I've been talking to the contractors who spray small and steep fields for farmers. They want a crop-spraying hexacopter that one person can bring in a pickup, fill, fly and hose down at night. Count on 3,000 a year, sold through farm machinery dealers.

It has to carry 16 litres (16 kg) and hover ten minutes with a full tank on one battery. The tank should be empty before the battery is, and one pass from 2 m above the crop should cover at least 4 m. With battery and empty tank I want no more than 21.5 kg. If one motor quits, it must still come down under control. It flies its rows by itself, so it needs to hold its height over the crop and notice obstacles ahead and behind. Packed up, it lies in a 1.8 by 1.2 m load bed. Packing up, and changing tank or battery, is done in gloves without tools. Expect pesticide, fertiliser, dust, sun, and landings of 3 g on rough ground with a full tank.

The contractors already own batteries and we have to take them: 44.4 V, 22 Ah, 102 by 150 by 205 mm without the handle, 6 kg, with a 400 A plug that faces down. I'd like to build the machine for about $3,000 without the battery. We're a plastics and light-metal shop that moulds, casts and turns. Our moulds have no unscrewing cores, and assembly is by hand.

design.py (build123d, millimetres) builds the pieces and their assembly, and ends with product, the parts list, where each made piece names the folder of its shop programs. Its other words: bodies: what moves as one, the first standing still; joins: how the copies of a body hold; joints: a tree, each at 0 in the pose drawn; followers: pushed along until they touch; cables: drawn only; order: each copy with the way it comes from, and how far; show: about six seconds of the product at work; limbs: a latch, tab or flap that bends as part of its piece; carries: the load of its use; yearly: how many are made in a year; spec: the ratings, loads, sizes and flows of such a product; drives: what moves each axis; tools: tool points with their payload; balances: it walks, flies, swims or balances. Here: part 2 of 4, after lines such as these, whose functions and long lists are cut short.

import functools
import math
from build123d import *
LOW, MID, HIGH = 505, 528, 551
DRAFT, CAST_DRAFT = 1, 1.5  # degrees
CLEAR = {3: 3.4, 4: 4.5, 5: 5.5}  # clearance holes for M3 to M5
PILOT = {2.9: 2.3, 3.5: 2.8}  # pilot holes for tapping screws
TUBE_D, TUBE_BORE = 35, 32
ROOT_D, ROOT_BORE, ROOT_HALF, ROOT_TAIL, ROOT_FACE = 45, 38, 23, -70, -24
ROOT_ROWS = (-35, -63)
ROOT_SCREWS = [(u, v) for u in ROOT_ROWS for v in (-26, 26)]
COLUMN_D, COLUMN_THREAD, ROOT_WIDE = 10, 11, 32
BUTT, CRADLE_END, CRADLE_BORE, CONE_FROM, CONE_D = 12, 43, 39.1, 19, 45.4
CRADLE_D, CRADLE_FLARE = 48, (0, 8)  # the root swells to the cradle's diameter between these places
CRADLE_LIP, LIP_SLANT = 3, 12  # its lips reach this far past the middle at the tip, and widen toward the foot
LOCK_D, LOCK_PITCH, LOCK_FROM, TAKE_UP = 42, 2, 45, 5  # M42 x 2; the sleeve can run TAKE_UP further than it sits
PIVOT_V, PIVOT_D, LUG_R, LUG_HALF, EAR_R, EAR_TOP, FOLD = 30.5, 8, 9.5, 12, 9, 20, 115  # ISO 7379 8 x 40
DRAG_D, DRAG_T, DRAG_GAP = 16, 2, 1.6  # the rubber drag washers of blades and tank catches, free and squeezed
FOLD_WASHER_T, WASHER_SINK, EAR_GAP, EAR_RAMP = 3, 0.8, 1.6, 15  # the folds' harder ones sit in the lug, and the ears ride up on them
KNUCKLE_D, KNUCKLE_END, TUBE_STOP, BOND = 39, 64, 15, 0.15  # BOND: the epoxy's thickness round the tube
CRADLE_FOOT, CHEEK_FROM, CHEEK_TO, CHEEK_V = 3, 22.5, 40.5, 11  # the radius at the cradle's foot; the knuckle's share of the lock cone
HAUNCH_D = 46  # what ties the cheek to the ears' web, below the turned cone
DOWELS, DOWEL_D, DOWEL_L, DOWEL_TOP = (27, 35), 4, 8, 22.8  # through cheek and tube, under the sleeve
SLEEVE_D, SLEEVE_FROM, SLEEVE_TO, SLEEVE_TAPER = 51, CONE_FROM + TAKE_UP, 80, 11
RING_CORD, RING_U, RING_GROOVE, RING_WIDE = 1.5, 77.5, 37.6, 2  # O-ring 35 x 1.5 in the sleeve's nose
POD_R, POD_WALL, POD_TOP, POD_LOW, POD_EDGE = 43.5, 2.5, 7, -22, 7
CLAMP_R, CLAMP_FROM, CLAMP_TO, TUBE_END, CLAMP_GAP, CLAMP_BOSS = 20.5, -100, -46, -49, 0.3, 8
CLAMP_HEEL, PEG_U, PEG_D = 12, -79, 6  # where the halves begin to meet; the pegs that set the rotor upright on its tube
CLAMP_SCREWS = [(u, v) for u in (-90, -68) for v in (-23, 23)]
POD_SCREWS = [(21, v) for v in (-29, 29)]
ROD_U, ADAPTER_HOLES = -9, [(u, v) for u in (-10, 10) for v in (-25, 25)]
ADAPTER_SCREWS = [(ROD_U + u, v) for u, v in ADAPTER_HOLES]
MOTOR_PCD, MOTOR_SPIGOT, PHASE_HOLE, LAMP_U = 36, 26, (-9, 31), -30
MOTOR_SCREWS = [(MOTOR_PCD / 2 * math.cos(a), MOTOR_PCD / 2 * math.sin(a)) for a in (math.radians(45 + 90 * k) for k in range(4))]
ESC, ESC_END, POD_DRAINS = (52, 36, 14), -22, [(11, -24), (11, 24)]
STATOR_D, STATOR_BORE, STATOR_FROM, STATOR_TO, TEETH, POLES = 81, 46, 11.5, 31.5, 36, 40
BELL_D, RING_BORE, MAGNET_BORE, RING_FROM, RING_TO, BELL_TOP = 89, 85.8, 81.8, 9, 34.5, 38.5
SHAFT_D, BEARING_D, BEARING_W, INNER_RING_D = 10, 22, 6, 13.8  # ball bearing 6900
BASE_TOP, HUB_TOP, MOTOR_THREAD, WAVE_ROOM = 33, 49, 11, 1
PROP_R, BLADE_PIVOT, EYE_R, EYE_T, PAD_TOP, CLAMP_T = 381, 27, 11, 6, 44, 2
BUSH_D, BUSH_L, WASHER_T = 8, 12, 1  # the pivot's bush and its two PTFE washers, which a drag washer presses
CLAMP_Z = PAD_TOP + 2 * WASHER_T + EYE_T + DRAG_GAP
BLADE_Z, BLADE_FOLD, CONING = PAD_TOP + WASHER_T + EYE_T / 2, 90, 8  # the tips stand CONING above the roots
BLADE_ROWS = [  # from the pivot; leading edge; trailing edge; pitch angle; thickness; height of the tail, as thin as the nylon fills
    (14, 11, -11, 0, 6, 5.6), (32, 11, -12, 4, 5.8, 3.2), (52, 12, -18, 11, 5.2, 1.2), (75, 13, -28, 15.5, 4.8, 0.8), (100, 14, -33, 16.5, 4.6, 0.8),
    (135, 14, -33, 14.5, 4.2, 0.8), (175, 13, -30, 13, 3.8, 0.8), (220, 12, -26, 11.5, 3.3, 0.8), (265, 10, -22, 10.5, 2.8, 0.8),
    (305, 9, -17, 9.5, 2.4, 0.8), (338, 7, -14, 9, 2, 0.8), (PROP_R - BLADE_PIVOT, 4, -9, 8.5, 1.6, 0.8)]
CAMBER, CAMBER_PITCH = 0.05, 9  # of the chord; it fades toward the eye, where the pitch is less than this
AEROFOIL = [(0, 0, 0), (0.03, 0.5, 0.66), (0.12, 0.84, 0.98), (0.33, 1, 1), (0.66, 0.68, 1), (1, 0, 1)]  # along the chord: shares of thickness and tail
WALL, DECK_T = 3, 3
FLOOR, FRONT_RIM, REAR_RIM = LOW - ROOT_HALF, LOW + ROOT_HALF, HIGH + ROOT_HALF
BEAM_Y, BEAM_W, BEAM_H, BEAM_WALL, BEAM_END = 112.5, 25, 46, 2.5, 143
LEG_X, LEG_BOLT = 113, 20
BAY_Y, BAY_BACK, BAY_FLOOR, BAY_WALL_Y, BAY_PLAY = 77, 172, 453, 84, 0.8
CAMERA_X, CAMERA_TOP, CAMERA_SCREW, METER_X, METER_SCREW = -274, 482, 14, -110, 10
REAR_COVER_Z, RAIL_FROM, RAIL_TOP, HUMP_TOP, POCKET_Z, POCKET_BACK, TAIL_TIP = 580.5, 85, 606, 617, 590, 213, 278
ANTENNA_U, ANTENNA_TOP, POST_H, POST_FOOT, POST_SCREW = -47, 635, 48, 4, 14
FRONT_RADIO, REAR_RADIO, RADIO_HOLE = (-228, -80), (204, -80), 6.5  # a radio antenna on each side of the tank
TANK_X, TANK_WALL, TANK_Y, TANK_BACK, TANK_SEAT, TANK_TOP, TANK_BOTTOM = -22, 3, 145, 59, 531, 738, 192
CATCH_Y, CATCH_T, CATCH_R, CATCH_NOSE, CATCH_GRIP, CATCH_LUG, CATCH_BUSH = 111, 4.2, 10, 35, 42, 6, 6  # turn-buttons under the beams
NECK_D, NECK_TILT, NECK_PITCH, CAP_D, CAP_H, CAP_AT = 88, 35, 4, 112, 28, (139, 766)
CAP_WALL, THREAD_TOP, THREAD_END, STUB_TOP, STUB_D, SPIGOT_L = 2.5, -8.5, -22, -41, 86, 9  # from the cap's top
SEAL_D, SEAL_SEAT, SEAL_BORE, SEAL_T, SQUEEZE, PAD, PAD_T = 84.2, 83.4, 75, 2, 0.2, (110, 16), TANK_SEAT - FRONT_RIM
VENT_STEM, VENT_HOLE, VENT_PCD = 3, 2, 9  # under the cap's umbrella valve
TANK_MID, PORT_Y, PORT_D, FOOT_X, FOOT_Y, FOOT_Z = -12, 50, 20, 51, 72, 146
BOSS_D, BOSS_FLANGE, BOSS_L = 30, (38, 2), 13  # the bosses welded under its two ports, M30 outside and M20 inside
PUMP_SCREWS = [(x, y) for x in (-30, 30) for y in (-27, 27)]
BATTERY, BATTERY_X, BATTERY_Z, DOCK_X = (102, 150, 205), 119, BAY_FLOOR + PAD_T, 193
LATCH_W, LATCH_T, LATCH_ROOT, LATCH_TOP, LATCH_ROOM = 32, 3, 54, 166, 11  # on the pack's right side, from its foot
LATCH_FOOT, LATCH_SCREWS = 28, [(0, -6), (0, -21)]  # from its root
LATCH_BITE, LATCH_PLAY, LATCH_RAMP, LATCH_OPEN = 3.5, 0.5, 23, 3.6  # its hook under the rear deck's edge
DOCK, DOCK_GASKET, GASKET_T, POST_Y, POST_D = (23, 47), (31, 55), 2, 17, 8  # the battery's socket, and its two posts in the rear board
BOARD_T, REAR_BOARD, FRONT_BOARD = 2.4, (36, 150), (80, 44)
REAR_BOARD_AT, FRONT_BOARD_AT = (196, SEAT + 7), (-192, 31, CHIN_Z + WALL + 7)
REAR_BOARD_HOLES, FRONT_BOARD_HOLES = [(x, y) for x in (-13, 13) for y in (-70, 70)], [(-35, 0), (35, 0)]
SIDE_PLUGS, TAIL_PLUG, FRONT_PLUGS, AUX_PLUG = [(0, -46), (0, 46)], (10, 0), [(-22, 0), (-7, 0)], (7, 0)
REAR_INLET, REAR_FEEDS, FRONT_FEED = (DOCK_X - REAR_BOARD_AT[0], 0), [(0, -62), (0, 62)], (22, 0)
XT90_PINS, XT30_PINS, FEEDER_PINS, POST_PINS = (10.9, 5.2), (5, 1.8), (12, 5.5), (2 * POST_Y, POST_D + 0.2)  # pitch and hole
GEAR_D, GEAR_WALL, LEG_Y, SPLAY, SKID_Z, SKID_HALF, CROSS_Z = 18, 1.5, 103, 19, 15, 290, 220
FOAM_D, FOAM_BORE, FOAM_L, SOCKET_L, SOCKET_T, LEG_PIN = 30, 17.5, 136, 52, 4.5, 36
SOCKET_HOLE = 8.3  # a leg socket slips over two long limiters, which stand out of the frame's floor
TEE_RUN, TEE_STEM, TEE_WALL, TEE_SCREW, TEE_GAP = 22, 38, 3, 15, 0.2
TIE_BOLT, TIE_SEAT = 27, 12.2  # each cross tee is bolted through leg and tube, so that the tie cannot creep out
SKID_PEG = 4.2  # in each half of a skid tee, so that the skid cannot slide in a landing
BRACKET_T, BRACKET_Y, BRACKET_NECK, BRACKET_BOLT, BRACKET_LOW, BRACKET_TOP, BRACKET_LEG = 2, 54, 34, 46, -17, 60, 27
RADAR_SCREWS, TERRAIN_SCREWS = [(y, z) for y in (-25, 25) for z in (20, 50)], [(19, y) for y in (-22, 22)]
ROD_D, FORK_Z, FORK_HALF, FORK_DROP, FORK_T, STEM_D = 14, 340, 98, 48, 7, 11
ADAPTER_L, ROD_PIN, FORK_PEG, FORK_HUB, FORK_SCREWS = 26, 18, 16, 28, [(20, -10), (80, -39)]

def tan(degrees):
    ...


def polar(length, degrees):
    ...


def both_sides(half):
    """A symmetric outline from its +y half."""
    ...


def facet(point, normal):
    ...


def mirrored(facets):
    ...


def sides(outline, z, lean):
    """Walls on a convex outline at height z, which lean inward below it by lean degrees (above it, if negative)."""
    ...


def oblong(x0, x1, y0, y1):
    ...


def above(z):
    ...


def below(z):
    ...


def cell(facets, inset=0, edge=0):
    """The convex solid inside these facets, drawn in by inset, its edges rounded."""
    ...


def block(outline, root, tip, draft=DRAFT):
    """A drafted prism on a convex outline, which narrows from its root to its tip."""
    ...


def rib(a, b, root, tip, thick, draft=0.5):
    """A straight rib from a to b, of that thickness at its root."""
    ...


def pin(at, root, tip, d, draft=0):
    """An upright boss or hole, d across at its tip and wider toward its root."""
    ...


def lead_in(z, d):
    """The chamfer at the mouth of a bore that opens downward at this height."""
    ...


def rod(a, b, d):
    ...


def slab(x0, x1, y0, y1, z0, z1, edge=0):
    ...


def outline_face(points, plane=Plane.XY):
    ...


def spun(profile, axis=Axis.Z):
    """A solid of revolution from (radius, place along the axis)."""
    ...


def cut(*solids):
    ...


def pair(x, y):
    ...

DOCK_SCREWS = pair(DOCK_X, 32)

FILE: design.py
def cap_moulding():
    """The cap before its thread is cut."""
    r, n = CAP_D / 2, NECK_D / 2
    with BuildPart() as p:
        add(spun([(0, 3), (13, 3), (17, 0), (r - 5, 0), (r - 1, -4), (r, -CAP_H), (r - 2.2, -CAP_H), (r - 3.5, -5), (r - 6, -CAP_WALL),
                  (n + 3.6, -CAP_WALL), (n + 3.3, THREAD_END), (n - 2.1, THREAD_END), (SEAL_SEAT / 2, -CAP_WALL), (16, -CAP_WALL), (12, 0.5),
                  (0, 0.5)]))
        for k in range(12):  # grip lobes
            add(Rot(0, 0, 30 * k) * block(both_sides([(r - 1.8, 8), (r - 0.7, 8), (r + 1.4, 4)]), -CAP_H, -6, 2))
        add(block([(-9, 14), (9, 14), (4, r - 5.5), (-4, r - 5.5)], -1, 1.2, 20))  # the rib that points at the neck's lug when the cap is home
        cut(pin((0, 0), 4, -1, VENT_STEM), *(pin(polar(VENT_PCD / 2, 90 * k), 4, -1, VENT_HOLE) for k in range(4)))
    return p.part


def make_cap():
    """Its top lies at z = 0; the outer skirt carries the grip, the inner one a coarse thread, which is cut and not moulded."""
    with BuildPart() as p:
        add(cap_moulding())
        cut(pin((0, 0), THREAD_END, THREAD_TOP, NECK_D))
    return p.part


def make_cap_seal():
    with BuildPart() as p:
        with BuildSketch():
            Circle(SEAL_D / 2)
            Circle(SEAL_BORE / 2, mode=Mode.SUBTRACT)
        extrude(amount=SEAL_T)
    return p.part


FEET = [(x, y) for x in (-FOOT_X, FOOT_X) for y in (-FOOT_Y, FOOT_Y)]
STAND_DISH = -BOSS_FLANGE[1] - 3


def stand_hollows():
    """In its feet, and the dishes for the bosses' flanges."""
    return [*(pin(at, 0, FOOT_Z - TANK_BOTTOM + 2.5, 12, 2) for at in FEET),
            *(pin(at, 0, -BOSS_FLANGE[1], BOSS_FLANGE[0] + 1, 3) for at in pair(0, PORT_Y))]


def make_tank_stand():
    """Carries the pump, and keeps it off the ground when the tank is set down. Its top lies at z = 0."""
    drop = FOOT_Z - TANK_BOTTOM
    with BuildPart() as p:
        with BuildSketch():
            RectangleRounded(2 * FOOT_X + 24, 2 * FOOT_Y + 24, 12)
        extrude(amount=-3)
        add([pin(at, -3, drop, 17, 2) for at in FEET])
        add([pin(at, -3, -9, 10, DRAFT) for at in PUMP_SCREWS])
        add([pin(at, -3, STAND_DISH, BOSS_FLANGE[0] + 6, 3) for at in pair(0, PORT_Y)])
        cut(*stand_hollows(), *(pin(at, -9.01, 0.01, 5) for at in PUMP_SCREWS))
        cut(*(pin(at, 1, STAND_DISH - 1, BOSS_D + 0.5) for at in pair(0, PORT_Y)))
    return p.part


CATCH_STOP = CATCH_Y - BEAM_Y + BEAM_W / 2 + CATCH_LUG / 2  # its lug meets the beam's inner face at both ends of a quarter turn


def catch_lug():
    return pin((-CATCH_STOP, -CATCH_STOP), 0, 5, CATCH_LUG - 0.2, DRAFT)


def make_tank_catch():
    """A turn-button under a beam, whose face lies on z = 0. Shut, its nose lies in the tank's groove."""
    with BuildPart() as p:
        with BuildSketch():
            with Locations((0, CATCH_R - CATCH_NOSE)):
                Circle(CATCH_R)
            with Locations((-CATCH_STOP, -CATCH_STOP)):
                Circle(CATCH_LUG / 2 + 0.5)
            Circle(CATCH_R)
            Polygon((0, CATCH_R), (-CATCH_R + 1, 4), (-CATCH_STOP - 3, 1.5 - CATCH_STOP), (-CATCH_STOP - 2, -CATCH_STOP - 2.5), (-6, 2 - CATCH_NOSE),
                    (CATCH_R, CATCH_R - CATCH_NOSE), (CATCH_R + 2, -CATCH_R + 1), (CATCH_GRIP, -CATCH_R + 1), (CATCH_GRIP, 2), align=None)
        extrude(amount=-CATCH_T, taper=DRAFT)
        add([catch_lug(), rib((CATCH_GRIP - 20, -6), (CATCH_GRIP - 1, -6), -1, -CATCH_T - 10, 3, DRAFT)])
        cut(pin((0, 0), 0, -CATCH_T, BUSH_D + 0.3))
    return p.part


# ======== Landing gear
LEG_TOP_Z = FLOOR - WALL
COS_SPLAY = math.cos(math.radians(SPLAY))
LEG_RUN = (LEG_TOP_Z - SKID_Z) / COS_SPLAY  # from the frame to the skid's axis
LEG_FROM, LEG_TO = 3.2, LEG_RUN - GEAR_D / 2 - 1
CROSS_RUN = (LEG_TOP_Z - CROSS_Z) / COS_SPLAY
SKID_Y, CROSS_Y = (LEG_Y + (LEG_TOP_Z - z) * tan(SPLAY) for z in (SKID_Z, CROSS_Z))
CROSS_HALF = CROSS_Y - 14
CROSS_HOLES = [side * y for side in (-1, 1) for y in (BRACKET_BOLT, CROSS_Y - TIE_BOLT)]


def leg_place(end, side):
    """Where a leg's axis meets the frame: z runs up the leg, y outward."""
    return Pos(end * LEG_X, side * LEG_Y, LEG_TOP_Z) * Rot(0, 0, 90 - 90 * side) * Rot(SPLAY, 0, 0)


SOCKET_FACE = Rot(-SPLAY, 0, 0)
SOCKET_BOLTS = [(x, BEAM_Y - LEG_Y) for x in (-LEG_BOLT, LEG_BOLT)]


def socket_moulding():
    under = (SOCKET_FACE * Pos(0, 0, 1)).position
    top, low = facet((0, 0, 0), under), facet(under * -SOCKET_T, -under)
    with BuildPart() as p:
        add(cell(sides([(-29, -10), (-25, -15), (25, -15), (29, -10), (29, 13), (25, 18), (-25, 18), (-29, 13)], 0, DRAFT) + [top, low]))
        add(pin((0, 0), 10, -SOCKET_L, GEAR_D + 6, 0.6) & cell([top]))
        add(cell(sides(oblong(-28, 28, -9, -6), 0, 0.6) + [top] + [facet((way * 28, 0, -4), (way, 0, -0.6)) for way in (-1, 1)] + above(-36)))
        cut(pin((0, 0), -SOCKET_L, 10, GEAR_D - 1.6, 0.6))
    return p.part


def make_leg_socket():
    with BuildPart() as p:
        add(socket_moulding())
        cut(pin((0, 0), -SOCKET_L, 10, GEAR_D + 0.1), lead_in(-SOCKET_L, GEAR_D + 0.1), rod((-20, 0, -LEG_PIN), (20, 0, -LEG_PIN), CLEAR[4]))
        cut(*(SOCKET_FACE * pin(at, 1, -SOCKET_T - 1, SOCKET_HOLE) for at in SOCKET_BOLTS))
    return p.part


def tube(d, wall, z0, z1):
    return spun([(d / 2 - wall, z0), (d / 2, z0), (d / 2, z1), (d / 2 - wall, z1)])


def make_leg():
    with BuildPart() as p:
        add(tube(GEAR_D, GEAR_WALL, -LEG_TO, -LEG_FROM))
        cut(*(rod((-20, 0, -run), (20, 0, -run), CLEAR[4]) for run in (LEG_PIN, CROSS_RUN)))
    return p.part


def make_skid():
    with BuildPart() as p:
        add(tube(GEAR_D, GEAR_WALL, -SKID_HALF, SKID_HALF))
        cut(*(rod((0, -GEAR_D, z), (0, GEAR_D, z), CLEAR[4]) for z in (-LEG_X, LEG_X)))
    return p.part


def make_cross_tube():
    with BuildPart() as p:
        add(tube(GEAR_D, GEAR_WALL, -CROSS_HALF, CROSS_HALF))
        cut(*(rod((-20, 0, z), (20, 0, z), CLEAR[4]) for z in CROSS_HOLES))
    return p.part


def make_skid_sleeve():
    with BuildPart() as p:
        add(tube(FOAM_D, (FOAM_D - FOAM_BORE) / 2, 0, FOAM_L))
    return p.part


def tee_screws(angle):
    """One in each armpit of a tee whose run lies along x and whose stem stands at that angle."""
    return [polar(TEE_SCREW / math.sin(math.radians(half)), at) for half, at in ((angle / 2, angle / 2), (90 - angle / 2, 90 + angle / 2))]


TEE_BOSS = 8


def half_barrel(a, b, d, floor):
    """The upper half of a lying cylinder, with draft on its ends."""
    way = (Vector(b) - Vector(a)).normalized()
    return rod(a, b, d) & cell(above(floor) + [facet(b, way + Vector(0, 0, 0.03)), facet(a, -way + Vector(0, 0, 0.03))])


def tee_seats(angle):
    return [rod((-70, 0, 0), (70, 0, 0), GEAR_D), rod((*polar(4, angle), 0), (*polar(80, angle), 0), GEAR_D - 0.01)]


def tie_bolts(angle):
    return [(0, 0), polar(TIE_BOLT, angle)]


def tee_half(angle, passes, bolts=()):
    """Half of a split tee; passes says for each screw whether it passes through this half or bites in it."""
    stem, d = (*polar(TEE_STEM, angle), 0), GEAR_D + 2 * TEE_WALL
    with BuildPart() as p:
        add([half_barrel((-TEE_RUN, 0, 0), (TEE_RUN, 0, 0), d, TEE_GAP), half_barrel((0, 0, 0), stem, d - 0.4, TEE_GAP)])
        add([pin(at, TEE_GAP, TEE_BOSS if not through else 5, 8.4, DRAFT) for at, through in zip(tee_screws(angle), passes)])
        for at in bolts:
            add(pin(at, GEAR_D / 2, TIE_SEAT, 9, 3))
            cut(pin(at, 0, TIE_SEAT, CLEAR[4]))
        cut(*tee_seats(angle))
        cut(*(pin(at, 0, TEE_BOSS + 1, 3.8 if through else PILOT[3.5]) for at, through in zip(tee_screws(angle), passes)))
    return p.part


def make_skid_tee_half():
    with BuildPart() as p:
        add([tee_half(90, (True, False)), pin((0, 0), GEAR_D / 2 + 1, GEAR_D / 2 - GEAR_WALL - 0.5, SKID_PEG, DRAFT)])
    return p.part


def make_cross_tee_front():
    return tee_half(90 - SPLAY, (True, True), tie_bolts(90 - SPLAY))


def make_cross_tee_back():
    return tee_half(90 + SPLAY, (False, False), tie_bolts(90 + SPLAY))


def make_radar_bracket():
    """About the cross tube's axis; the upright leg lies on the tube's -x side."""
    x, t = -GEAR_D / 2, BRACKET_T
    with BuildPart() as p:
        with BuildSketch(Plane.XZ) as s:
            Polygon((x, BRACKET_TOP), (x - t, BRACKET_TOP), (x - t, BRACKET_LOW), (BRACKET_LEG, BRACKET_LOW), (BRACKET_LEG, BRACKET_LOW + t),
                    (x, BRACKET_LOW + t), align=None)
            fillet(s.vertices().sort_by_distance((x - t, BRACKET_LOW))[0], 2 * t)
            fillet(s.vertices().sort_by_distance((x, BRACKET_LOW + t))[0], t)
        extrude(amount=BRACKET_Y, both=True)
        with BuildSketch(Plane.YZ):  # the top is no wider than the radar
            for side in (-1, 1):
                Polygon(*[(side * y, z) for y, z in ((BRACKET_Y, 8), (BRACKET_Y, BRACKET_TOP), (BRACKET_NECK, BRACKET_TOP),
                                                     (BRACKET_NECK, 20))][::side], align=None)
        extrude(amount=-20, mode=Mode.SUBTRACT)
        cut(*(rod((x - 5, y, 0), (x, y, 0), CLEAR[4]) for y in (-BRACKET_BOLT, BRACKET_BOLT)),
            *(rod((x - 5, y, z), (x, y, z), CLEAR[3]) for y, z in RADAR_SCREWS))
        cut(*(pin(at, BRACKET_LOW - 1, BRACKET_LOW + 5, CLEAR[3]) for at in TERRAIN_SCREWS))
    return p.part


# ======== Arm fold
def cone_r(u):
    """The lock's cone, on the root's cradle and in the sleeve."""
    return (CRADLE_D + (CONE_D - CRADLE_D) * (u - CONE_FROM) / (CRADLE_END - CONE_FROM)) / 2


CRADLE_OUT = [(CRADLE_D / 2, CONE_FROM), (cone_r(CRADLE_END - 0.5), CRADLE_END - 0.5), (CONE_D / 2 - 0.4, CRADLE_END)]
KNUCKLE_OUT = [(KNUCKLE_D / 2, LOCK_FROM - 1.5), (LOCK_D / 2, LOCK_FROM), (LOCK_D / 2, KNUCKLE_END - 1.4), (LOCK_D / 2 - 1.4, KNUCKLE_END)]
CHEEK_OUT = [(cone_r(u), u) for u in (CHEEK_FROM, CHEEK_TO)]


def cradle_mouth():
    """The cradle's open side, through which the knuckle swings. Above and below its path, the cradle's lips run out in a radius."""
    mouth = Rot(0, 90, 0) * block(oblong(-CRADLE_D / 2 - 2, CRADLE_D / 2 + 2, -0.7, 40), CRADLE_END + 2, BUTT, 1.2)
    path = Rot(0, 90, 0) * block(oblong(-CRADLE_BORE / 2 - 0.8, CRADLE_BORE / 2 + 0.8, -5, 45), CRADLE_END + 2, BUTT - 1, 1.2)
    past_lips = mouth & cell([facet((CRADLE_END, CRADLE_LIP, 0), (-tan(LIP_SLANT), -1, 0))])
    return past_lips.fillet(CRADLE_FOOT, past_lips.edges().sort_by_distance((BUTT, 0, 0))[:1]) + (mouth & path)


def root_bores(stock):
    bore = CRADLE_BORE / 2 - stock
    return (spun([(0, ROOT_TAIL - 1), (ROOT_BORE / 2 + 1, ROOT_TAIL - 1), (ROOT_BORE / 2 - 0.8, BUTT + stock), (0, BUTT + stock)], Axis.X),
            spun([(0, BUTT + stock), (bore - stock, BUTT + stock), (bore + stock / 2, CRADLE_END + 2), (0, CRADLE_END + 2)], Axis.X))


def root_casting(stock=0.0):
    """The arm root before its holes are drilled; stock is left where it is turned."""
    r = ROOT_D / 2
    with BuildPart() as p:
        add(spun([(0, ROOT_TAIL), (r, ROOT_TAIL), *zip((r, CRADLE_D / 2), CRADLE_FLARE), (CRADLE_D / 2, CONE_FROM - 2),
                  *((radius + stock, u + stock * (u == CRADLE_END)) for radius, u in CRADLE_OUT), (0, CRADLE_END + stock)], Axis.X))
        for tip in (-ROOT_HALF, ROOT_HALF):
            add([pin(at, 0, tip, COLUMN_D, CAST_DRAFT) for at in ROOT_SCREWS])
            add([rib((u, -26), (u, 26), 0, tip, 4, CAST_DRAFT) for u in ROOT_ROWS])
            add(block(oblong(ROOT_FACE - 3.4, ROOT_FACE, -ROOT_WIDE, ROOT_WIDE), 0, tip, CAST_DRAFT))
            add([pin((0, PIVOT_V), 0, math.copysign(LUG_HALF, tip), 2 * LUG_R, CAST_DRAFT),
                 block(oblong(-5.5, 5.5, 19, PIVOT_V), 0, math.copysign(LUG_HALF, tip), CAST_DRAFT)])
            add(block([(ROOT_FACE - 1, 18), (7, 18), (7, PIVOT_V), (0, PIVOT_V + 5), (ROOT_FACE - 1, ROOT_WIDE - 2)], 0, tip / 8, CAST_DRAFT))
            add(block(oblong(-13, 5, 15, PIVOT_V - EAR_R + 0.7), 0, math.copysign(EAR_TOP, tip), CAST_DRAFT))  # what the knuckle's heel meets
        cut(*root_bores(stock), cradle_mouth())
        cut(*(pin(at, tip, 0, 3.1, DRAFT) for at in ROOT_SCREWS for tip in (-ROOT_HALF, ROOT_HALF)))
        cut(*(pin((0, PIVOT_V), tip, 0, PIVOT_D - 1.8, CAST_DRAFT) for tip in (-LUG_HALF, LUG_HALF)))
        cut(*(pin((0, PIVOT_V), way * LUG_HALF, way * (LUG_HALF - WASHER_SINK), DRAG_D - 0.1, CAST_DRAFT) for way in (-1, 1)))
    return p.part


def make_arm_root():
    with BuildPart() as p:
        add(root_casting())
        cut(pin((0, PIVOT_V), -LUG_HALF, LUG_HALF, PIVOT_D + 0.1), *(pin(at, -ROOT_HALF, ROOT_HALF, 4.2) for at in ROOT_SCREWS))
        cut(*(pin(at, way * ROOT_HALF, way * (ROOT_HALF - COLUMN_THREAD), 5) for at in ROOT_SCREWS for way in (-1, 1)))
    return p.part


def ear_outline():
    """An ear of the knuckle: round the pivot, with a heel that meets the root when the arm is folded."""
    heel = Vector(*polar(EAR_R * math.sqrt(2), 225 - FOLD)) + Vector(0, PIVOT_V)
    flat = Vector(*polar(EAR_R - 0.1, 270 - FOLD)) + Vector(0, PIVOT_V)
    with BuildSketch() as s:
        with Locations((0, PIVOT_V)):
            Circle(EAR_R - 0.4)
        Polygon((0, PIVOT_V - EAR_R + 0.8), (BUTT + 1, PIVOT_V - EAR_R + 0.8), (BUTT + 1, 12), (CONE_FROM - 0.5, 12), (CONE_FROM - 0.5, 31),
                (5, PIVOT_V + EAR_R - 0.5), tuple(heel)[:2], tuple(flat)[:2], align=None)
    return s.sketch


def ear_gap(reach=-12):
    """The room between the knuckle's ears, whose mouth flares to lead the washers in."""
    ends = [facet((BUTT, 0, 0), (1, 0, 0)), facet((reach, 0, 0), (-1, 0, 0))] + mirrored([facet((0, 70, 0), (0, 1, 0))])
    fork, flare = ([facet((u, 0, way * (LUG_HALF + EAR_GAP)), (tan(lean), 0, way)) for way in (-1, 1)] for u, lean in ((0, DRAFT), (-5, EAR_RAMP)))
    return cell(fork + ends) + cell(flare + ends + above(-EAR_TOP + 2) + below(EAR_TOP - 2))


def knuckle_bores(stock):
    """The cables' way, with a round lip, and the tube's socket."""
    bore, lip = TUBE_D / 2 + BOND - stock, TUBE_BORE / 2 - 0.9
    way = spun([(0, 0), (lip + 2.5, 0), (lip + 2.2, BUTT), (lip, BUTT), (lip - 0.1, TUBE_STOP + stock), (0, TUBE_STOP + stock)], Axis.X)
    return (way.fillet(1.5, way.edges().sort_by_distance((BUTT, lip, 0))[:1]),
            spun([(0, TUBE_STOP + stock), (bore - 1.6 * stock, TUBE_STOP + stock), (bore + stock / 2, KNUCKLE_END + 2), (0, KNUCKLE_END + 2)],
                 Axis.X))


def cheek(stock):
    """The knuckle's share of the lock cone, opposite the cradle: the sleeve squeezes the two together like a collet."""
    cone = spun([(0, BUTT + 1.5), (KNUCKLE_D / 2 - 0.5, BUTT + 1.5), (HAUNCH_D / 2, BUTT + 3), (HAUNCH_D / 2, CHEEK_FROM - 1),
                 *((r + stock, u + way * stock / 2) for (r, u), way in zip(CHEEK_OUT, (1, -1))),
                 (KNUCKLE_D / 2 - 0.5, CHEEK_TO + 1.5), (0, CHEEK_TO + 1.5)], Axis.X)
    return cone & cell([facet((0, CHEEK_V - 0.5, 0), (0, -1, way * tan(CAST_DRAFT))) for way in (-1, 1)])


def knuckle_casting(stock=0.0):
    """The knuckle before its pivot hole is drilled; stock is left where it is turned."""
    with BuildPart() as p:
        extrude(ear_outline(), amount=EAR_TOP, dir=(0, 0, 1), taper=CAST_DRAFT)
        mirror(about=Plane.XY)
        cut(ear_gap())
        add(spun([(0, BUTT), (KNUCKLE_D / 2, BUTT), *((radius + stock * (u >= LOCK_FROM), u + stock * (u == KNUCKLE_END)) for radius,
                                                      u in KNUCKLE_OUT), (0, KNUCKLE_END + stock)], Axis.X))
        add(cheek(stock))
        cut(*knuckle_bores(stock))
    return p.part


def dowel_holes():
    return [rod((u, 0, 0), (u, ROOT_D, 0), DOWEL_D + 0.1) for u in DOWELS]


def make_knuckle():
    with BuildPart() as p:
        add(knuckle_casting())
        cut(pin((0, PIVOT_V), -EAR_TOP, EAR_TOP, PIVOT_D + 0.1), Rot(0, -90, 0) * lead_in(-KNUCKLE_END, TUBE_D + 2 * BOND), *dowel_holes())
        cut(*(Pos(0, PIVOT_V) * Rot(turn, 0, 0) * lead_in(-EAR_TOP, PIVOT_D + 0.1) for turn in (0, 180)))
    return p.part


def make_arm_tube(length, roll=0):
    """Drilled in one jig for the knuckle's dowels and the pod's pegs, which so set the rotor upright; its glass skin keeps carbon off aluminium."""
    with BuildPart() as p:
        add(Rot(0, 90, 0) * tube(TUBE_D, (TUBE_D - TUBE_BORE) / 2, TUBE_STOP, length + TUBE_END - 1))
        cut(*dowel_holes(), Rot(-roll, 0, 0) * pin((length + PEG_U, 0), -TUBE_D, TUBE_D, PEG_D + 0.1))
    return p.part


SLEEVE_OUT = [(SLEEVE_D / 2 - 0.8, SLEEVE_FROM), (SLEEVE_D / 2, SLEEVE_FROM + 0.8), (SLEEVE_D / 2, SLEEVE_TO - SLEEVE_TAPER),
              (TUBE_D / 2 + 2.5, SLEEVE_TO)]
NUT_FROM, NUT_TO = CRADLE_END + TAKE_UP + 0.5, KNUCKLE_END + TAKE_UP  # the sleeve's thread
SLEEVE_IN = [(cone_r(SLEEVE_FROM) + 0.5, SLEEVE_FROM), (cone_r(SLEEVE_FROM + 0.5), SLEEVE_FROM + 0.5), (CONE_D / 2, CRADLE_END),
             (CONE_D / 2, NUT_FROM - 0.5), (LOCK_D / 2, NUT_FROM - 0.2), (LOCK_D / 2, NUT_TO + 3),
             (TUBE_D / 2 + 0.3, NUT_TO + 6), (TUBE_D / 2 + 0.3, SLEEVE_TO)]


def make_lock_sleeve():
    """It runs on the knuckle's thread, and its self-locking cone wedges cradle and cheek together. An O-ring's drag keeps it where it is set."""
    with BuildPart() as p:
        add(spun(SLEEVE_OUT + SLEEVE_IN[::-1]))
        cut(pin((0, 0), RING_U - RING_WIDE / 2, RING_U + RING_WIDE / 2, RING_GROOVE))
    return p.part


# ======== Motor pod
def clamp_bosses(floor, tip):
    return [pin(at, floor, tip, 8.6, CAST_DRAFT) for at in CLAMP_SCREWS] + [rib((CLAMP_SCREWS[0][0], v), (CLAMP_SCREWS[-1][0], v), floor, tip / 2.5,
        7, CAST_DRAFT) for v in (-22.5, 22.5)]


def tube_seat():
    return rod((CLAMP_FROM - 30, 0, 0), (TUBE_END, 0, 0), TUBE_D) & cell([facet((TUBE_END, 0, 0), (1, 0, way * 0.05)) for way in (-1, 1)])


def clamp_relief():
    """Keeps the halves apart as far as their heel, so that the screws squeeze the tube."""
    return slab(CLAMP_FROM - 1, CLAMP_HEEL, -POD_R - 1, POD_R + 1, -CLAMP_GAP, CLAMP_GAP)


def tube_peg(way):
    return pin((PEG_U, 0), way * (TUBE_D / 2 + 1), way * (TUBE_BORE / 2 - 0.5), PEG_D - 0.15, CAST_DRAFT)


def gate_land(way):
    """The flat at the pod's end from which the runner is trimmed."""
    return block(oblong(POD_R - 2, POD_R + 0.05, -4, 4), 0, way * 3.2, DRAFT)


def mount_hollows():
    return [pin((0, 0), 0, POD_TOP - POD_WALL, 2 * (POD_R - POD_WALL) - 0.6, 3), tube_seat(),
            block(oblong(TUBE_END - 2, -30, -15, 15), 0, POD_TOP - 3, 3), clamp_relief()]


def mount_casting():
    with BuildPart() as p:
        add(pin((0, 0), 0, POD_TOP, 2 * POD_R - 0.6, 2.5))
        add([half_barrel((CLAMP_FROM, 0, 0), (CLAMP_TO, 0, 0), 2 * CLAMP_R, 0),
             block(oblong(CLAMP_TO - 2, -30, -CLAMP_R + 0.5, CLAMP_R - 0.5), 0, POD_TOP, 2.5), *clamp_bosses(0, CLAMP_BOSS)])
        add(gate_land(1))
        cut(*mount_hollows())
        add([tube_peg(1), *(pin(at, POD_TOP - 1, 0, 8, 3) for at in POD_SCREWS)])
        cut(*(pin(at, 0, POD_TOP, VENT_D + 1) for at in BASE_VENTS))  # under the motor's cooling bores
        cut(pin((0, 0), 0, POD_TOP, MOTOR_SPIGOT + 0.2), pin(PHASE_HOLE, 0, POD_TOP, 12), *(pin(at, 0, POD_TOP, CLEAR[4]) for at in MOTOR_SCREWS))
        cut(*(pin(at, CLAMP_BOSS, 0, CLEAR[4], 2) for at in CLAMP_SCREWS))
    return p.part


def make_motor_mount():
    """The upper half of the pod."""
    with BuildPart() as p:
        add(mount_casting())
        cut(*(pin(at, 0, POD_TOP, 3) for at in POD_SCREWS))
    return p.part


def bowl(inset=0):
    cone = pin((0, 0), inset, POD_LOW + inset, 2 * (POD_R - inset - 1.2), 3)
    return cone.fillet(POD_EDGE - inset, cone.edges().sort_by(Axis.Z)[:1])


POD_FLOOR = POD_LOW + POD_WALL


def pod_hollows():
    return [bowl(POD_WALL), tube_seat(), rod((TUBE_END - 2, 0, 0), (-25, 0, 0), TUBE_BORE - 1), clamp_relief()]


def pod_wells():
    return [s for at in POD_SCREWS for s in (pin(at, POD_LOW - 1, -3, 6.2, 2), pin(at, -3, 0, CLEAR[3]))] + [pin((LAMP_U, 0), POD_LOW - 1,
        POD_FLOOR, 8.2)]


def pod_casting():
    with BuildPart() as p:
        add([bowl(), Rot(180, 0, 0) * half_barrel((CLAMP_FROM, 0, 0), (-30, 0, 0), 2 * CLAMP_R, 0), *clamp_bosses(0, -CLAMP_BOSS)])
        add(gate_land(-1))
        cut(*pod_hollows())
        add([pin(at, POD_LOW + 1, 0, 10, 2) & bowl(1) for at in POD_SCREWS] + [pin(at, POD_FLOOR - 1, POD_FLOOR + 5, 7, 3) & bowl(1)
            for at in ADAPTER_SCREWS])
        add([tube_peg(-1), *(rib((u, v), (u * 1.18, v * 1.18), POD_LOW + 1, 0, 8.5, 1) & bowl(1) for u, v in POD_SCREWS)])
        cut(*pod_wells(), *(pin(at, POD_LOW, POD_FLOOR, 3) for at in POD_DRAINS))
    return p.part


def make_pod_cover():
    """The lower half of the pod: the speed controller's housing and heat sink."""
    with BuildPart() as p:
        add(pod_casting())
        cut(*(pin(at, POD_LOW, POD_FLOOR + 5, 3) for at in ADAPTER_SCREWS), *(pin(at, 0, -CLAMP_BOSS, 4) for at in CLAMP_SCREWS))
    return p.part


# ======== Motor
BASE_OUT = [(MOTOR_SPIGOT / 2 - 0.4, POD_TOP - 2), (MOTOR_SPIGOT / 2, POD_TOP - 1.6), (MOTOR_SPIGOT / 2, POD_TOP), (24.5, POD_TOP),
            (24.5, STATOR_FROM),
            (STATOR_BORE / 2 - 0.02, STATOR_FROM), (STATOR_BORE / 2 - 0.02, BASE_TOP - 1), (STATOR_BORE / 2 - 0.6, BASE_TOP)]
BEARING_SEAT, SLIP_SEAT = BEARING_D / 2 - 0.006, BEARING_D / 2 + 0.005  # for the 6900 bearings: M7 below, H7 above, where the ring floats
WAVE_Z = BASE_TOP - BEARING_W - WAVE_ROOM
BASE_IN = [(BEARING_SEAT + 0.4, POD_TOP - 2), (BEARING_SEAT, POD_TOP - 1.4), (BEARING_SEAT, POD_TOP + BEARING_W), (9.75, POD_TOP + BEARING_W),
           (9.75, WAVE_Z), (SLIP_SEAT, WAVE_Z), (SLIP_SEAT, BASE_TOP - 0.5), (SLIP_SEAT + 0.3, BASE_TOP)]
BASE_VENTS, VENT_D = [polar(17, 90 * k) for k in range(4)], 8


def make_motor_base():
    with BuildPart() as p:
        add(spun(BASE_OUT + BASE_IN[::-1]))
        cut(*(pin(at, POD_TOP, POD_TOP + MOTOR_THREAD, 4) for at in MOTOR_SCREWS), *(pin(at, POD_TOP, BASE_TOP, 3.3) for at in MOTOR_SCREWS),
            *(pin(at, POD_TOP, BASE_TOP, VENT_D) for at in BASE_VENTS))
    return p.part


SHAFT_FROM, SHAFT_THREAD = POD_TOP + 0.3, 11
SHAFT_OUT = [(SHAFT_D / 2 - 0.4, SHAFT_FROM), (SHAFT_D / 2, SHAFT_FROM + 0.7), (SHAFT_D / 2, HUB_TOP), (6.5, HUB_TOP), (6.5, HUB_TOP + 1.3)]


def make_motor_shaft():
    """Its head holds the bell down against the thrust; the screw in its foot is set with thread-locking compound."""
    with BuildPart() as p:
        add(spun([(0, SHAFT_FROM), *SHAFT_OUT, (0, HUB_TOP + 1.3)]))
        cut(pin((0, 0), SHAFT_FROM, SHAFT_FROM + SHAFT_THREAD, 4), pin((0, 0), SHAFT_FROM, SHAFT_FROM + SHAFT_THREAD + 3, 3.3))
    return p.part


SPACER_D, SPACER_WALL, SPACER_L = 13, 1.4, BASE_TOP - POD_TOP - 2 * BEARING_W


def make_bearing_spacer():
    with BuildPart() as p:
        add(tube(SPACER_D, SPACER_WALL, 0, SPACER_L))
    return p.part

BELL_PINS, BELL_BORE, BUSH_Z = [(0, v) for v in (-BLADE_PIVOT, BLADE_PIVOT)], SHAFT_D - 0.03, CLAMP_Z - BUSH_L
BELL_VENTS = [polar(33, side + angle) for side in (0, 180) for angle in (-36, 0, 36)]  # over the winding


def bell_casting(stock=0.0):
    """The bell before it is bored and tapped; stock is left where it is turned."""
    r, spigot = BELL_D / 2, RING_BORE / 2 - 0.02 + stock
    stop = BLADE_PIVOT - EYE_R - 0.1
    with BuildPart() as p:
        add(spun([(0, BASE_TOP - stock), (6.6, BASE_TOP - stock), (7, RING_TO + 1), (40, RING_TO + 1), (40.4, STATOR_TO + 0.3),
                  (spigot - stock / 3, STATOR_TO + 0.3), (spigot, RING_TO - stock / 2),
                  (r, RING_TO - stock / 2), (r - 0.05, BELL_TOP - 1.5), (r - 1.6, BELL_TOP), (0, BELL_TOP)]))
        add([pin(at, BELL_TOP - 1, PAD_TOP, 2 * EYE_R - 2, 3) for at in BELL_PINS] + [pin((0, 0), BELL_TOP - 1, HUB_TOP, 17, 2),
            rib(*BELL_PINS, BELL_TOP - 1, PAD_TOP - 0.5, 5, 3)])
        add([block(oblong(-EYE_R, EYE_R, *sorted((side * (stop - 3.2), side * (stop + 0.2)))), BELL_TOP - 1, HUB_TOP, 2) for side in (-1, 1)])  # the blades' stops
        add([block(oblong(way * (r - 1), way * (r + 0.05), -3, 3), RING_TO - stock / 2, BELL_TOP - 1.5) for way in (-1, 1)])  # the gate's flat and its balance
        cut(pin((0, 0), HUB_TOP, BASE_TOP - 1, SHAFT_D - 2.4, 2), *(pin(at, PAD_TOP, BUSH_Z, BUSH_D + 0.1, 2) for at in BELL_PINS))
        cut(*(pin(at, BELL_TOP, RING_TO + 1, 10, 3) for at in BELL_VENTS))
    return p.part


def make_motor_bell():
    with BuildPart() as p:
        add(bell_casting())
        cut(pin((0, 0), BASE_TOP, HUB_TOP, BELL_BORE), *(pin(at, RING_TO, PAD_TOP, 5) for at in BELL_PINS))
    return p.part


# ======== Propeller
def blade_point(row, along, lift, hand):
    """A point of a blade's section: along the chord from the leading edge (0 to 1), and above its camber line."""
    x, lead, trail, pitch = row[:4]
    y, camber = lead + (trail - lead) * along, CAMBER * min(1, pitch / CAMBER_PITCH) * (lead - trail) * 4 * along * (1 - along)
    return Vector(x, hand * y, y * tan(pitch) + camber + lift + CONING * (x - BLADE_ROWS[0][0]) / (BLADE_ROWS[-1][0] - BLADE_ROWS[0][0]))


def blade_section(row, hand):
    """One curve from the tail over the back, round the nose and along the face."""
    thick, tail = row[4:]
    stations = [(way, *place) for way, places in ((1, AEROFOIL[::-1]), (-1, AEROFOIL[1:])) for place in places]
    points = [blade_point(row, along, way * ((thick - tail) * swell + tail * land) / 2, hand) for way, along, swell, land in stations]
    spans = [(1 - way * math.sqrt(along)) / 2 for way, along, *shares in stations]
    return Wire([Edge.make_spline(points, parameters=spans), Edge.make_line(points[-1], points[0])])


def blade_skin(hand):
    return Solid.make_loft([blade_section(row, hand) for row in BLADE_ROWS])


def blade(hand):
    with BuildPart() as p:
        with BuildSketch():
            Circle(EYE_R)
            Rectangle(BLADE_ROWS[0][0], 2 * EYE_R, align=(Align.MIN, Align.CENTER))
        extrude(amount=EYE_T / 2, both=True)
        add(blade_skin(hand))
        cut(pin((0, 0), -5, 5, BUSH_D + 0.3))
    return p.part


def make_blade_ccw():
    return blade(1)


def make_blade_cw():
    return blade(-1)


CLAMP_SLOTS, CLAMP_HOLE = [(-11, 0), (11, 0)], 5.2


def make_blade_clamp():
    with BuildPart() as p:
        with BuildSketch():
            SlotCenterToCenter(2 * BLADE_PIVOT + 8, 2 * EYE_R)
            with Locations((-BLADE_PIVOT, 0), (BLADE_PIVOT, 0)):
                Circle(CLAMP_HOLE / 2, mode=Mode.SUBTRACT)
            with Locations(*CLAMP_SLOTS):
                SlotCenterToCenter(8, 7, mode=Mode.SUBTRACT)
        extrude(amount=CLAMP_T)
    return p.part


# ======== Spray fork
ADAPTER_T = 4
ROD_L, ROD_PEG = (LOW + POD_LOW - FORK_Z - up for up in (4, FORK_PEG))


def adapter_moulding():
    """Its top lies at z = 0, against the pod."""
    with BuildPart() as p:
        reach, angle = math.hypot(*ADAPTER_HOLES[-1]), math.degrees(math.atan2(*ADAPTER_HOLES[-1][::-1]))
        with BuildSketch():
            for way in (-1, 1):
                SlotCenterToCenter(2 * reach, 11, rotation=way * angle)
            Circle(12)
        extrude(amount=-ADAPTER_T, taper=DRAFT)
        gussets = cell(sides(oblong(-30, 30, -1.2, 1.2), 0, 0.6) + below(-1) + [facet((way * (reach - 3.4), 0, -ADAPTER_T), (way, 0, -0.8))
            for way in (-1, 1)] + above(-20))
        add([pin((0, 0), -ADAPTER_T + 1, -ADAPTER_L, ROD_D + 5, 3), *(Rot(0, 0, way * angle) * gussets for way in (-1, 1))])
        cut(pin((0, 0), -ADAPTER_L, 0, ROD_D - 1, 0.6), *(pin(at, 0, -ADAPTER_T, CLEAR[3]) for at in ADAPTER_HOLES))
    return p.part


def make_rod_adapter():
    with BuildPart() as p:
        add(adapter_moulding())
        cut(pin((0, 0), -ADAPTER_L, 0, ROD_D + 0.1), lead_in(-ADAPTER_L, ROD_D + 0.1), rod((-15, 0, -ROD_PIN), (15, 0, -ROD_PIN), CLEAR[3]))
    return p.part


def make_spray_rod():
    with BuildPart() as p:
        add(tube(ROD_D, 1, -ROD_L, 0))
        cut(rod((-10, 0, -ROD_PIN), (10, 0, -ROD_PIN), CLEAR[3]), rod((0, -10, -ROD_PEG), (0, 10, -ROD_PEG), CLEAR[4]))
    return p.part


FORK_TEE = (0, -5)


def fork_branch(side, inset=0):
    outline = [(0, 11), (0, -13), (side * FORK_HALF, -FORK_DROP - 7), (side * FORK_HALF, -FORK_DROP + 8)]
    return cell(sides(outline, 0, -4) + above(TEE_GAP - 2 * inset) + below(FORK_T) + ([facet((side * 11, 0, 0), (-side, 0, 0.05)),
        facet((side * (FORK_HALF - 7), 0, 0), (side, 0, 0.05))] if inset else []), inset)


def fork_hollows():
    return [fork_branch(-1, 2), fork_branch(1, 2), rod((0, 3, 0), (0, 70, 0), ROD_D) & cell([facet((0, 3, 0), (0, -1, 0.04))]),
            block(oblong(-8, 8, -11.5, 1), 0, 5, 3),
            *(rod((x, -100, 0), (x, 70, 0), STEM_D) for x in (-FORK_HALF, FORK_HALF))]


def make_fork_half():
    """Two of these clamp the rod and the two nozzles' stems; y runs up the rod."""
    with BuildPart() as p:
        add([half_barrel((0, -14, 0), (0, FORK_HUB, 0), ROD_D + 6, TEE_GAP), fork_branch(-1), fork_branch(1)])
        add([half_barrel((x, -FORK_DROP - 14, 0), (x, -FORK_DROP + 13, 0), STEM_D + 6, TEE_GAP) for x in (-FORK_HALF, FORK_HALF)])
        cut(*fork_hollows())
        add([pin((side * x, y), FORK_T - 1, TEE_GAP, 6.4, DRAFT) for side in (-1, 1) for x, y in FORK_SCREWS] + [pin(FORK_TEE, 6, TEE_GAP, 6, DRAFT)])
        add(pin((0, FORK_PEG), ROD_D / 2 + 1, ROD_D / 2 - 2.5, 4, 3))  # into the rod's cross hole
        cut(*(pin((side * x, y), 0, FORK_T, 3.2 if side > 0 else PILOT[2.9]) for side in (-1, 1) for x, y in FORK_SCREWS),
            pin(FORK_TEE, 0, 12, PILOT[2.9]))
    return p.part


# ======== Boards
def bare_board(size, holes, leads):
    """leads: the places of two-pole parts, the heading of the line through their pins, and the pins' pitch and hole."""
    with BuildPart() as p:
        with BuildSketch():
            RectangleRounded(*size, 2)
            with Locations(*holes):
                Circle(1.6, mode=Mode.SUBTRACT)
            for places, turn, (pitch, d) in leads:
                with Locations(*places):
                    with PolarLocations(pitch / 2, 2, turn):
                        Circle(d / 2, mode=Mode.SUBTRACT)
        extrude(amount=BOARD_T)
    return p.part


def make_rear_power_board():
    return bare_board(REAR_BOARD, REAR_BOARD_HOLES,
                      [(SIDE_PLUGS, 0, XT90_PINS), ([TAIL_PLUG], 90, XT90_PINS), ([REAR_INLET], 90, POST_PINS), (REAR_FEEDS, 0, FEEDER_PINS)])


def make_front_power_board():
    return bare_board(FRONT_BOARD, FRONT_BOARD_HOLES, [(FRONT_PLUGS, 90, XT90_PINS), ([AUX_PLUG], 90, XT30_PINS), ([FRONT_FEED], 90, FEEDER_PINS)])


# ======== Standard parts
HEADS = {"cap": {3: (5.5, 3), 4: (7, 4)}, "button": {3: (5.7, 1.65), 4: (7.6, 2.2), 5: (9.5, 2.75)}, "flange": {5: (11.8, 2.75)},
         "tapping": {2.9: (5.5, 2.4), 3.5: (6.6, 2.9)}}
LOCKNUTS = {3: (5.5, 2.4, 4), 4: (7, 3.2, 5), 6: (10, 5.2, 7)}  # across flats, hexagon's height, height


def hexagon(across, z0, z1):
    return Solid.extrude(outline_face([(*polar(across / math.sqrt(3), 60 * k), z0) for k in range(6)]), (0, 0, z1 - z0))


def make_screw(head, d, length):
    wide, high = HEADS[head][d]
    crown = [(wide / 2, high * 0.9), (wide * 0.45, high)] if head == "cap" else [(wide / 2, high * 0.2), (wide * 0.42, high * 0.55),
        (wide * 0.25, high)]
    point = d * 0.8 if head == "tapping" else d * 0.12
    with BuildPart() as p:
        add(spun([(0, -length), (d * (0.1 if head == "tapping" else 0.38), -length), (d / 2, point - length), (d / 2, 0), (wide / 2, 0), *crown,
                  (0, high)]))
        cut(hexagon(d * (0.8 if head == "cap" else 0.6), high * 0.45, high))
    return p.part


def make_locknut(d):
    across, low, high = LOCKNUTS[d]
    with BuildPart() as p:
        add([hexagon(across, 0, low), pin((0, 0), low, high, across * 0.8, 15)])
        cut(pin((0, 0), 0, high, d))
    return p.part


def make_ring(d, bore, z0, z1):
    """A washer, a seal, a bush, an insert, a bearing's ring or a length of carbon tube."""
    with BuildPart() as p:
        add(tube(d, (d - bore) / 2, z0, z1))
    return p.part


def make_wave_washer():
    """Three waves, which preload the floating bearing; it stands a little higher than its room."""
    crests = [(-11, -0.1), (-5, WAVE_ROOM - 0.15), (5, -0.1), (11, WAVE_ROOM - 0.15)]
    with BuildPart() as p:
        with BuildSketch(Plane.XZ):
            with BuildLine():
                lower, upper = (Spline([(x, z + up) for x, z in crests], tangents=[(1, 0)] * len(crests)) for up in (0, 0.25))
                Line(lower @ 0, upper @ 0)
                Line(lower @ 1, upper @ 1)
            make_face()
        extrude(amount=BEARING_D, both=True)
        add(tube(BEARING_D - 0.3, 1.85, -1, 2), mode=Mode.INTERSECT)
    return p.part


def make_o_ring(bore, cord):
    with BuildPart() as p:
        Torus((bore + cord) / 2, cord / 2)
    return p.part


def make_dowel():
    """ISO 2338."""
    r = DOWEL_D / 2
    with BuildPart() as p:
        add(spun([(0, 0), (r - 0.4, 0), (r, 0.4), (r, DOWEL_L - 0.4), (r - 0.4, DOWEL_L), (0, DOWEL_L)]))
    return p.part


def make_pivot_screw():
    """ISO 7379 8 x 40, with its M6 end."""
    long = 2 * EAR_TOP
    with BuildPart() as p:
        add(spun([(0, -long - 11), (2.3, -long - 11), (3, -long - 10.3), (3, -long), (PIVOT_D / 2 - 0.01, -long), (PIVOT_D / 2 - 0.01, 0), (6.5, 0),
                  (6.5, 5), (6, 5.5), (0, 5.5)]))
        cut(hexagon(4, 2.2, 5.5))
    return p.part


# ======== Bought units
COIL_IN, COIL_OUT, TOOTH = 30, 38.5, 2.4


def stator_teeth(reach):
    return [Rot(0, 0, 360 * k / TEETH) * slab(COIL_IN - 2, reach, -TOOTH / 2, TOOTH / 2, STATOR_FROM, STATOR_TO) for k in range(TEETH)]


def make_stator_core():
    with BuildPart() as p:
        with BuildSketch(Plane.XY.offset(STATOR_FROM)):
            Circle(COIL_IN - 1)
            with PolarLocations((COIL_IN + STATOR_D / 2) / 2 - 1.02, TEETH):
                Rectangle(STATOR_D / 2 - COIL_IN + 2, TOOTH)
            Circle(STATOR_BORE / 2, mode=Mode.SUBTRACT)
        extrude(amount=STATOR_TO - STATOR_FROM)
    return p.part


def make_winding():
    """Copper, sealed in dark epoxy against the spray."""
    with BuildPart() as p:
        add(spun([(COIL_IN, STATOR_FROM - 1.5), (COIL_IN + 1, STATOR_FROM - 2.5), (COIL_OUT - 1, STATOR_FROM - 2.5), (COIL_OUT, STATOR_FROM - 1.5),
                  (COIL_OUT, STATOR_TO + 1.5), (COIL_OUT - 1, STATOR_TO + 2.5), (COIL_IN + 1, STATOR_TO + 2.5), (COIL_IN, STATOR_TO + 1.5)]))
        cut(*stator_teeth(STATOR_D))
    return p.part


def make_magnet_ring():
    with BuildPart() as p:
        add(tube(BELL_D, (BELL_D - RING_BORE) / 2, RING_FROM, RING_TO))
        with BuildSketch(Plane.XY.offset(STATOR_FROM)):
            with PolarLocations(MAGNET_BORE / 2 + 1.2, POLES):
                Rectangle(2.4, 5.2)
        extrude(amount=STATOR_TO - STATOR_FROM)
    return p.part


def make_speed_controller():
    with BuildPart() as p:
        add(slab(-ESC[0] / 2, ESC[0] / 2, -ESC[1] / 2, ESC[1] / 2, 0, ESC[2] - 6, 1))
        add([rod((2, y, ESC[2] - 5), (22, y, ESC[2] - 5), 10) for y in (-11, 0, 11)])  # its capacitors
    return p.part


def make_pod_lamp():
    with BuildPart() as p:
        add(spun([(0, -4), (4, -3.6), (7, -2), (7, 0), (4, 0), (4, 4), (0, 4)]))
    return p.part


LATCH_Y = BATTERY[1] / 2 - 2.5 - LATCH_T  # the latch's back; its face is flush with the case's sunk panel
LATCH_AT = Location(Plane((0, LATCH_Y, LATCH_ROOT), x_dir=(-1, 0, 0), z_dir=(0, 1, 0)))
POLE_Y, POLE_D, POLE_L, PLUG_Z = 9, 8, 12, POCKET_Z + 2
DATA_PINS, DOCK_LOW, DOCK_FLANGE = [(-5, 0), (5, 0)], 560, REAR_RIM - GASKET_T * (1 - SQUEEZE)


def docking_plug():
    """A rigid nose on the pack, which docks as the pack goes down; its live contacts are sunk behind funnels. Its face lies on z = 0."""
    with BuildPart() as p:
        add([slab(-10, 10, -23, 23, 0, 17, 2), slab(BATTERY_X + BATTERY[0] / 2 - 2 - DOCK_X, -8, -20, 20, 2, 15)])
        cut(*(Pos(*at) * spun([(0, 0), (POLE_D / 2 + 1.5, 0), (POLE_D / 2 + 0.05, 2), (POLE_D / 2 + 0.05, POLE_L + 0.5), (0, POLE_L + 0.5)])
              for at in pair(0, POLE_Y)), *(pin(at, 0, POLE_L / 2, 2.2) for at in DATA_PINS))
    return p.part


def make_battery():
    """Stands on z = 0."""
    l, w, h = BATTERY
    plug = Pos(DOCK_X - BATTERY_X, 0, PLUG_Z - BATTERY_Z) * docking_plug()
    with BuildPart() as p:
        add([plug, slab(1 - l / 2, l / 2 - 1, 1 - w / 2, w / 2 - 1, 0, h - 20, 4), slab(-l / 2, l / 2, -w / 2, w / 2, h - 42, h, 5)])
        cut(slab(-24, 24, -58, 58, h - 12, h + 10, 4), *(slab(-34, 34, y - 1.5, y + 1.5, 20, h - 54, 1) for y in (1 - w / 2, w / 2 - 1)))
        cut(*(slab(-LATCH_W / 2 - 1, LATCH_W / 2 + 1, y, w, z, LATCH_TOP + 2)
              for y, z in ((LATCH_Y - LATCH_ROOM, LATCH_ROOT), (LATCH_Y, LATCH_ROOT - LATCH_FOOT - 1))))
        cut(*(LATCH_AT * pin(at, 0, -8, 3) for at in LATCH_SCREWS))
        add([slab(-9, 9, -60, 60, h - 2, h + 7, 3), *(slab(-12, 12, y - 7, y + 7, h - 13, h + 8, 3) for y in (-54, 54))])  # handle
        add([pin((40, -40), h - 1, h + 1, 12), *(pin((x, 10 + 12 * k), h - 1, h + 0.6, 5) for x in (-40, 40) for k in range(4))])  # button and lamps
        add(slab(-l / 2 - 4, 3 - l / 2, -w / 2 + 8, 10, h - 76, h - 8, 1.5))  # guide rib
    return p.part


def make_battery_latch():
    """A leaf on the pack's side, from its root up along y. Its hook rides down past the rear deck's edge and catches under it; a thumb frees it."""
    half, tip, hook = LATCH_W / 2, BAY_Y + LATCH_BITE - LATCH_Y, REAR_RIM - LATCH_PLAY - BATTERY_Z - LATCH_ROOT
    top, ramp = LATCH_TOP - LATCH_ROOT, facet((0, hook - 3, tip), (0, -tan(LATCH_RAMP), 1))
    with BuildPart() as p:
        with BuildSketch():
            Polygon(*oblong(-half, half, -LATCH_FOOT, top), align=None)
            fillet(vertices(), 3)
        extrude(amount=LATCH_T, taper=DRAFT)
        add(block(oblong(1 - half, half - 1, hook - 2.6, hook), LATCH_T - 1, tip, 0.5))
        add([rib((x, hook - 25), (x, hook - 1), LATCH_T - 1, tip, 2.4) & cell([ramp]) for x in (2.6 - half, 0, half - 2.6)])
        add([rib((3 - half, top - back), (half - 3, top - back), LATCH_T - 1, LATCH_T + 1.5, 2) for back in (4, 8, 12)])  # thumb grip
        cut(*(pin(at, LATCH_T, 0, CLEAR[3], DRAFT) for at in LATCH_SCREWS))
    return p.part


def make_battery_socket():
    """Its two posts are soldered into the rear board, and its body floats on them until the deck's screws draw its flange up on the gasket."""
    (x, y), board, r = (size / 2 for size in DOCK), REAR_BOARD_AT[1], POLE_D / 2
    with BuildPart() as p:
        add([slab(-x, x, -y, y, DOCK_LOW, PLUG_Z), slab(-x - 4.5, x + 4.5, -y - 13, y + 13, DOCK_FLANGE - 4, DOCK_FLANGE)])
        add([pin((0, at[1]), DOCK_FLANGE - 7, REAR_RIM, 7) for at in DOCK_SCREWS])
        add([s for at in pair(0, POST_Y) for s in (pin(at, board + BOARD_T, DOCK_LOW, POST_D + 2), pin(at, board - 1, board + BOARD_T, POST_D))])
        add([*(Pos(*at, PLUG_Z) * spun([(0, 0), (r, 0), (r, POLE_L - 2), (r - 1.5, POLE_L), (0, POLE_L)]) for at in pair(0, POLE_Y)),
             *(pin(at, PLUG_Z, PLUG_Z + POLE_L / 2 - 0.5, 2) for at in DATA_PINS)])
        cut(*(pin((0, at[1]), DOCK_FLANGE - 7, REAR_RIM, 3) for at in DOCK_SCREWS))
    return p.part


XT90, XT30, FEEDER_PLUG, PLUG_H, AUX_H = (21, 10.5), (10.2, 5.2), (23, 11.5), 30, 17
POD_PLUG_U, POD_PLUG_Z = -38, POD_FLOOR + ESC[2] - 6 + XT90[1] / 2


def make_plug(long, wide, high):
    """A keyed board socket, plus at its square end and minus at its bevelled one, with its plug in it, as one piece."""
    with BuildPart() as p:
        with BuildSketch():
            Polygon((wide / 2, long / 2), (-wide / 2, long / 2), (-wide / 2, wide / 3 - long / 2), (-wide / 6, -long / 2), (wide / 6, -long / 2),
                    (wide / 2, wide / 3 - long / 2), align=None)
        extrude(amount=high)
    return p.part


def make_module(long, wide, high):
    """A cased electronic unit with a row of sockets at each end."""
    with BuildPart() as p:
        add(slab(-long / 2, long / 2, -wide / 2, wide / 2, 0, high, 2))
        cut(*(slab(x - 3, x + 3, 5 - wide / 2, wide / 2 - 5, 4, high - 4) for x in (-long / 2, long / 2)))
    return p.part


def make_antenna():
    high = ANTENNA_TOP - FRONT_RIM - DECK_T - POST_H
    with BuildPart() as p:
        add(spun([(0, -8), (4, -8), (4, 0), (13, 0), (13, 12), (10.5, 15), (10.5, high - 2), (8.5, high), (0, high)]))
    return p.part


def make_radio_antenna():
    """A quarter-wave stub, whose foot is sealed into a deck."""
    r = RADIO_HOLE / 2 - 0.1
    with BuildPart() as p:
        add(spun([(0, -DECK_T - 2), (r, -DECK_T - 2), (r, 0), (5.5, 0), (5.5, 3), (4, 5), (3.5, 30), (2.5, 31), (0, 31)]))
    return p.part


def make_camera():
    """Its top lies at z = 0; a lens between two lamps."""
    with BuildPart() as p:
        add([slab(-16, 20, -32, 32, -26, 0, 5), *(rod((-18, y, -13), (-10, y, -13), d) for y, d in ((-20, 15), (0, 13), (20, 15)))])
        cut(*(rod((-19, y, -13), (-16.5, y, -13), 10) for y in (-20, 0, 20)))
        cut(*(s for at in pair(0, CAMERA_SCREW) for s in (pin(at, -4, 0, 3.8), pin(at, -26, -4, 7.5))))
    return p.part


def make_radar():
    """Its back lies on x = 0, about the cross tube's axis."""
    with BuildPart() as p:
        outline = both_sides([(-14, 22), (2, 38), (48, 38), (64, 22)])
        add(Rot(0, -90, 0) * cell(sides(outline, 0, 0) + sides(outline, 15, -42) + above(0) + below(31), edge=5))  # case and radome
        cut(*(rod((-8, y, z), (0, y, z), 3) for y, z in RADAR_SCREWS))
    return p.part


def make_terrain_radar():
    """Its back lies on z = 0."""
    with BuildPart() as p:
        add(slab(-42, 28, -36, 36, -20, 0, 4))
        cut(*(pin(at, -8, 0, 3) for at in TERRAIN_SCREWS))
    return p.part


PUMP_Z, PUMP_TOP, PLUG_X = -24, -9, 44  # its shaft and its feet, under the stand's top; its plug
PORT_X, PORT_Z, OUTLET_WAY, SOCKET_END = -44, -30, 40, 16  # its two push-in elbows; the outlet points back and to the right


def hose_socket(at, way, mode):
    """A push-in socket for the 12 mm hose: its outside, or its bore."""
    end, floor = (Vector(at) + Vector(way) * reach for reach in (SOCKET_END, SOCKET_END - 8))
    return [rod(at, end, 17)] if mode == Mode.ADD else [rod(floor, end, 12), rod(at, floor, 8)]
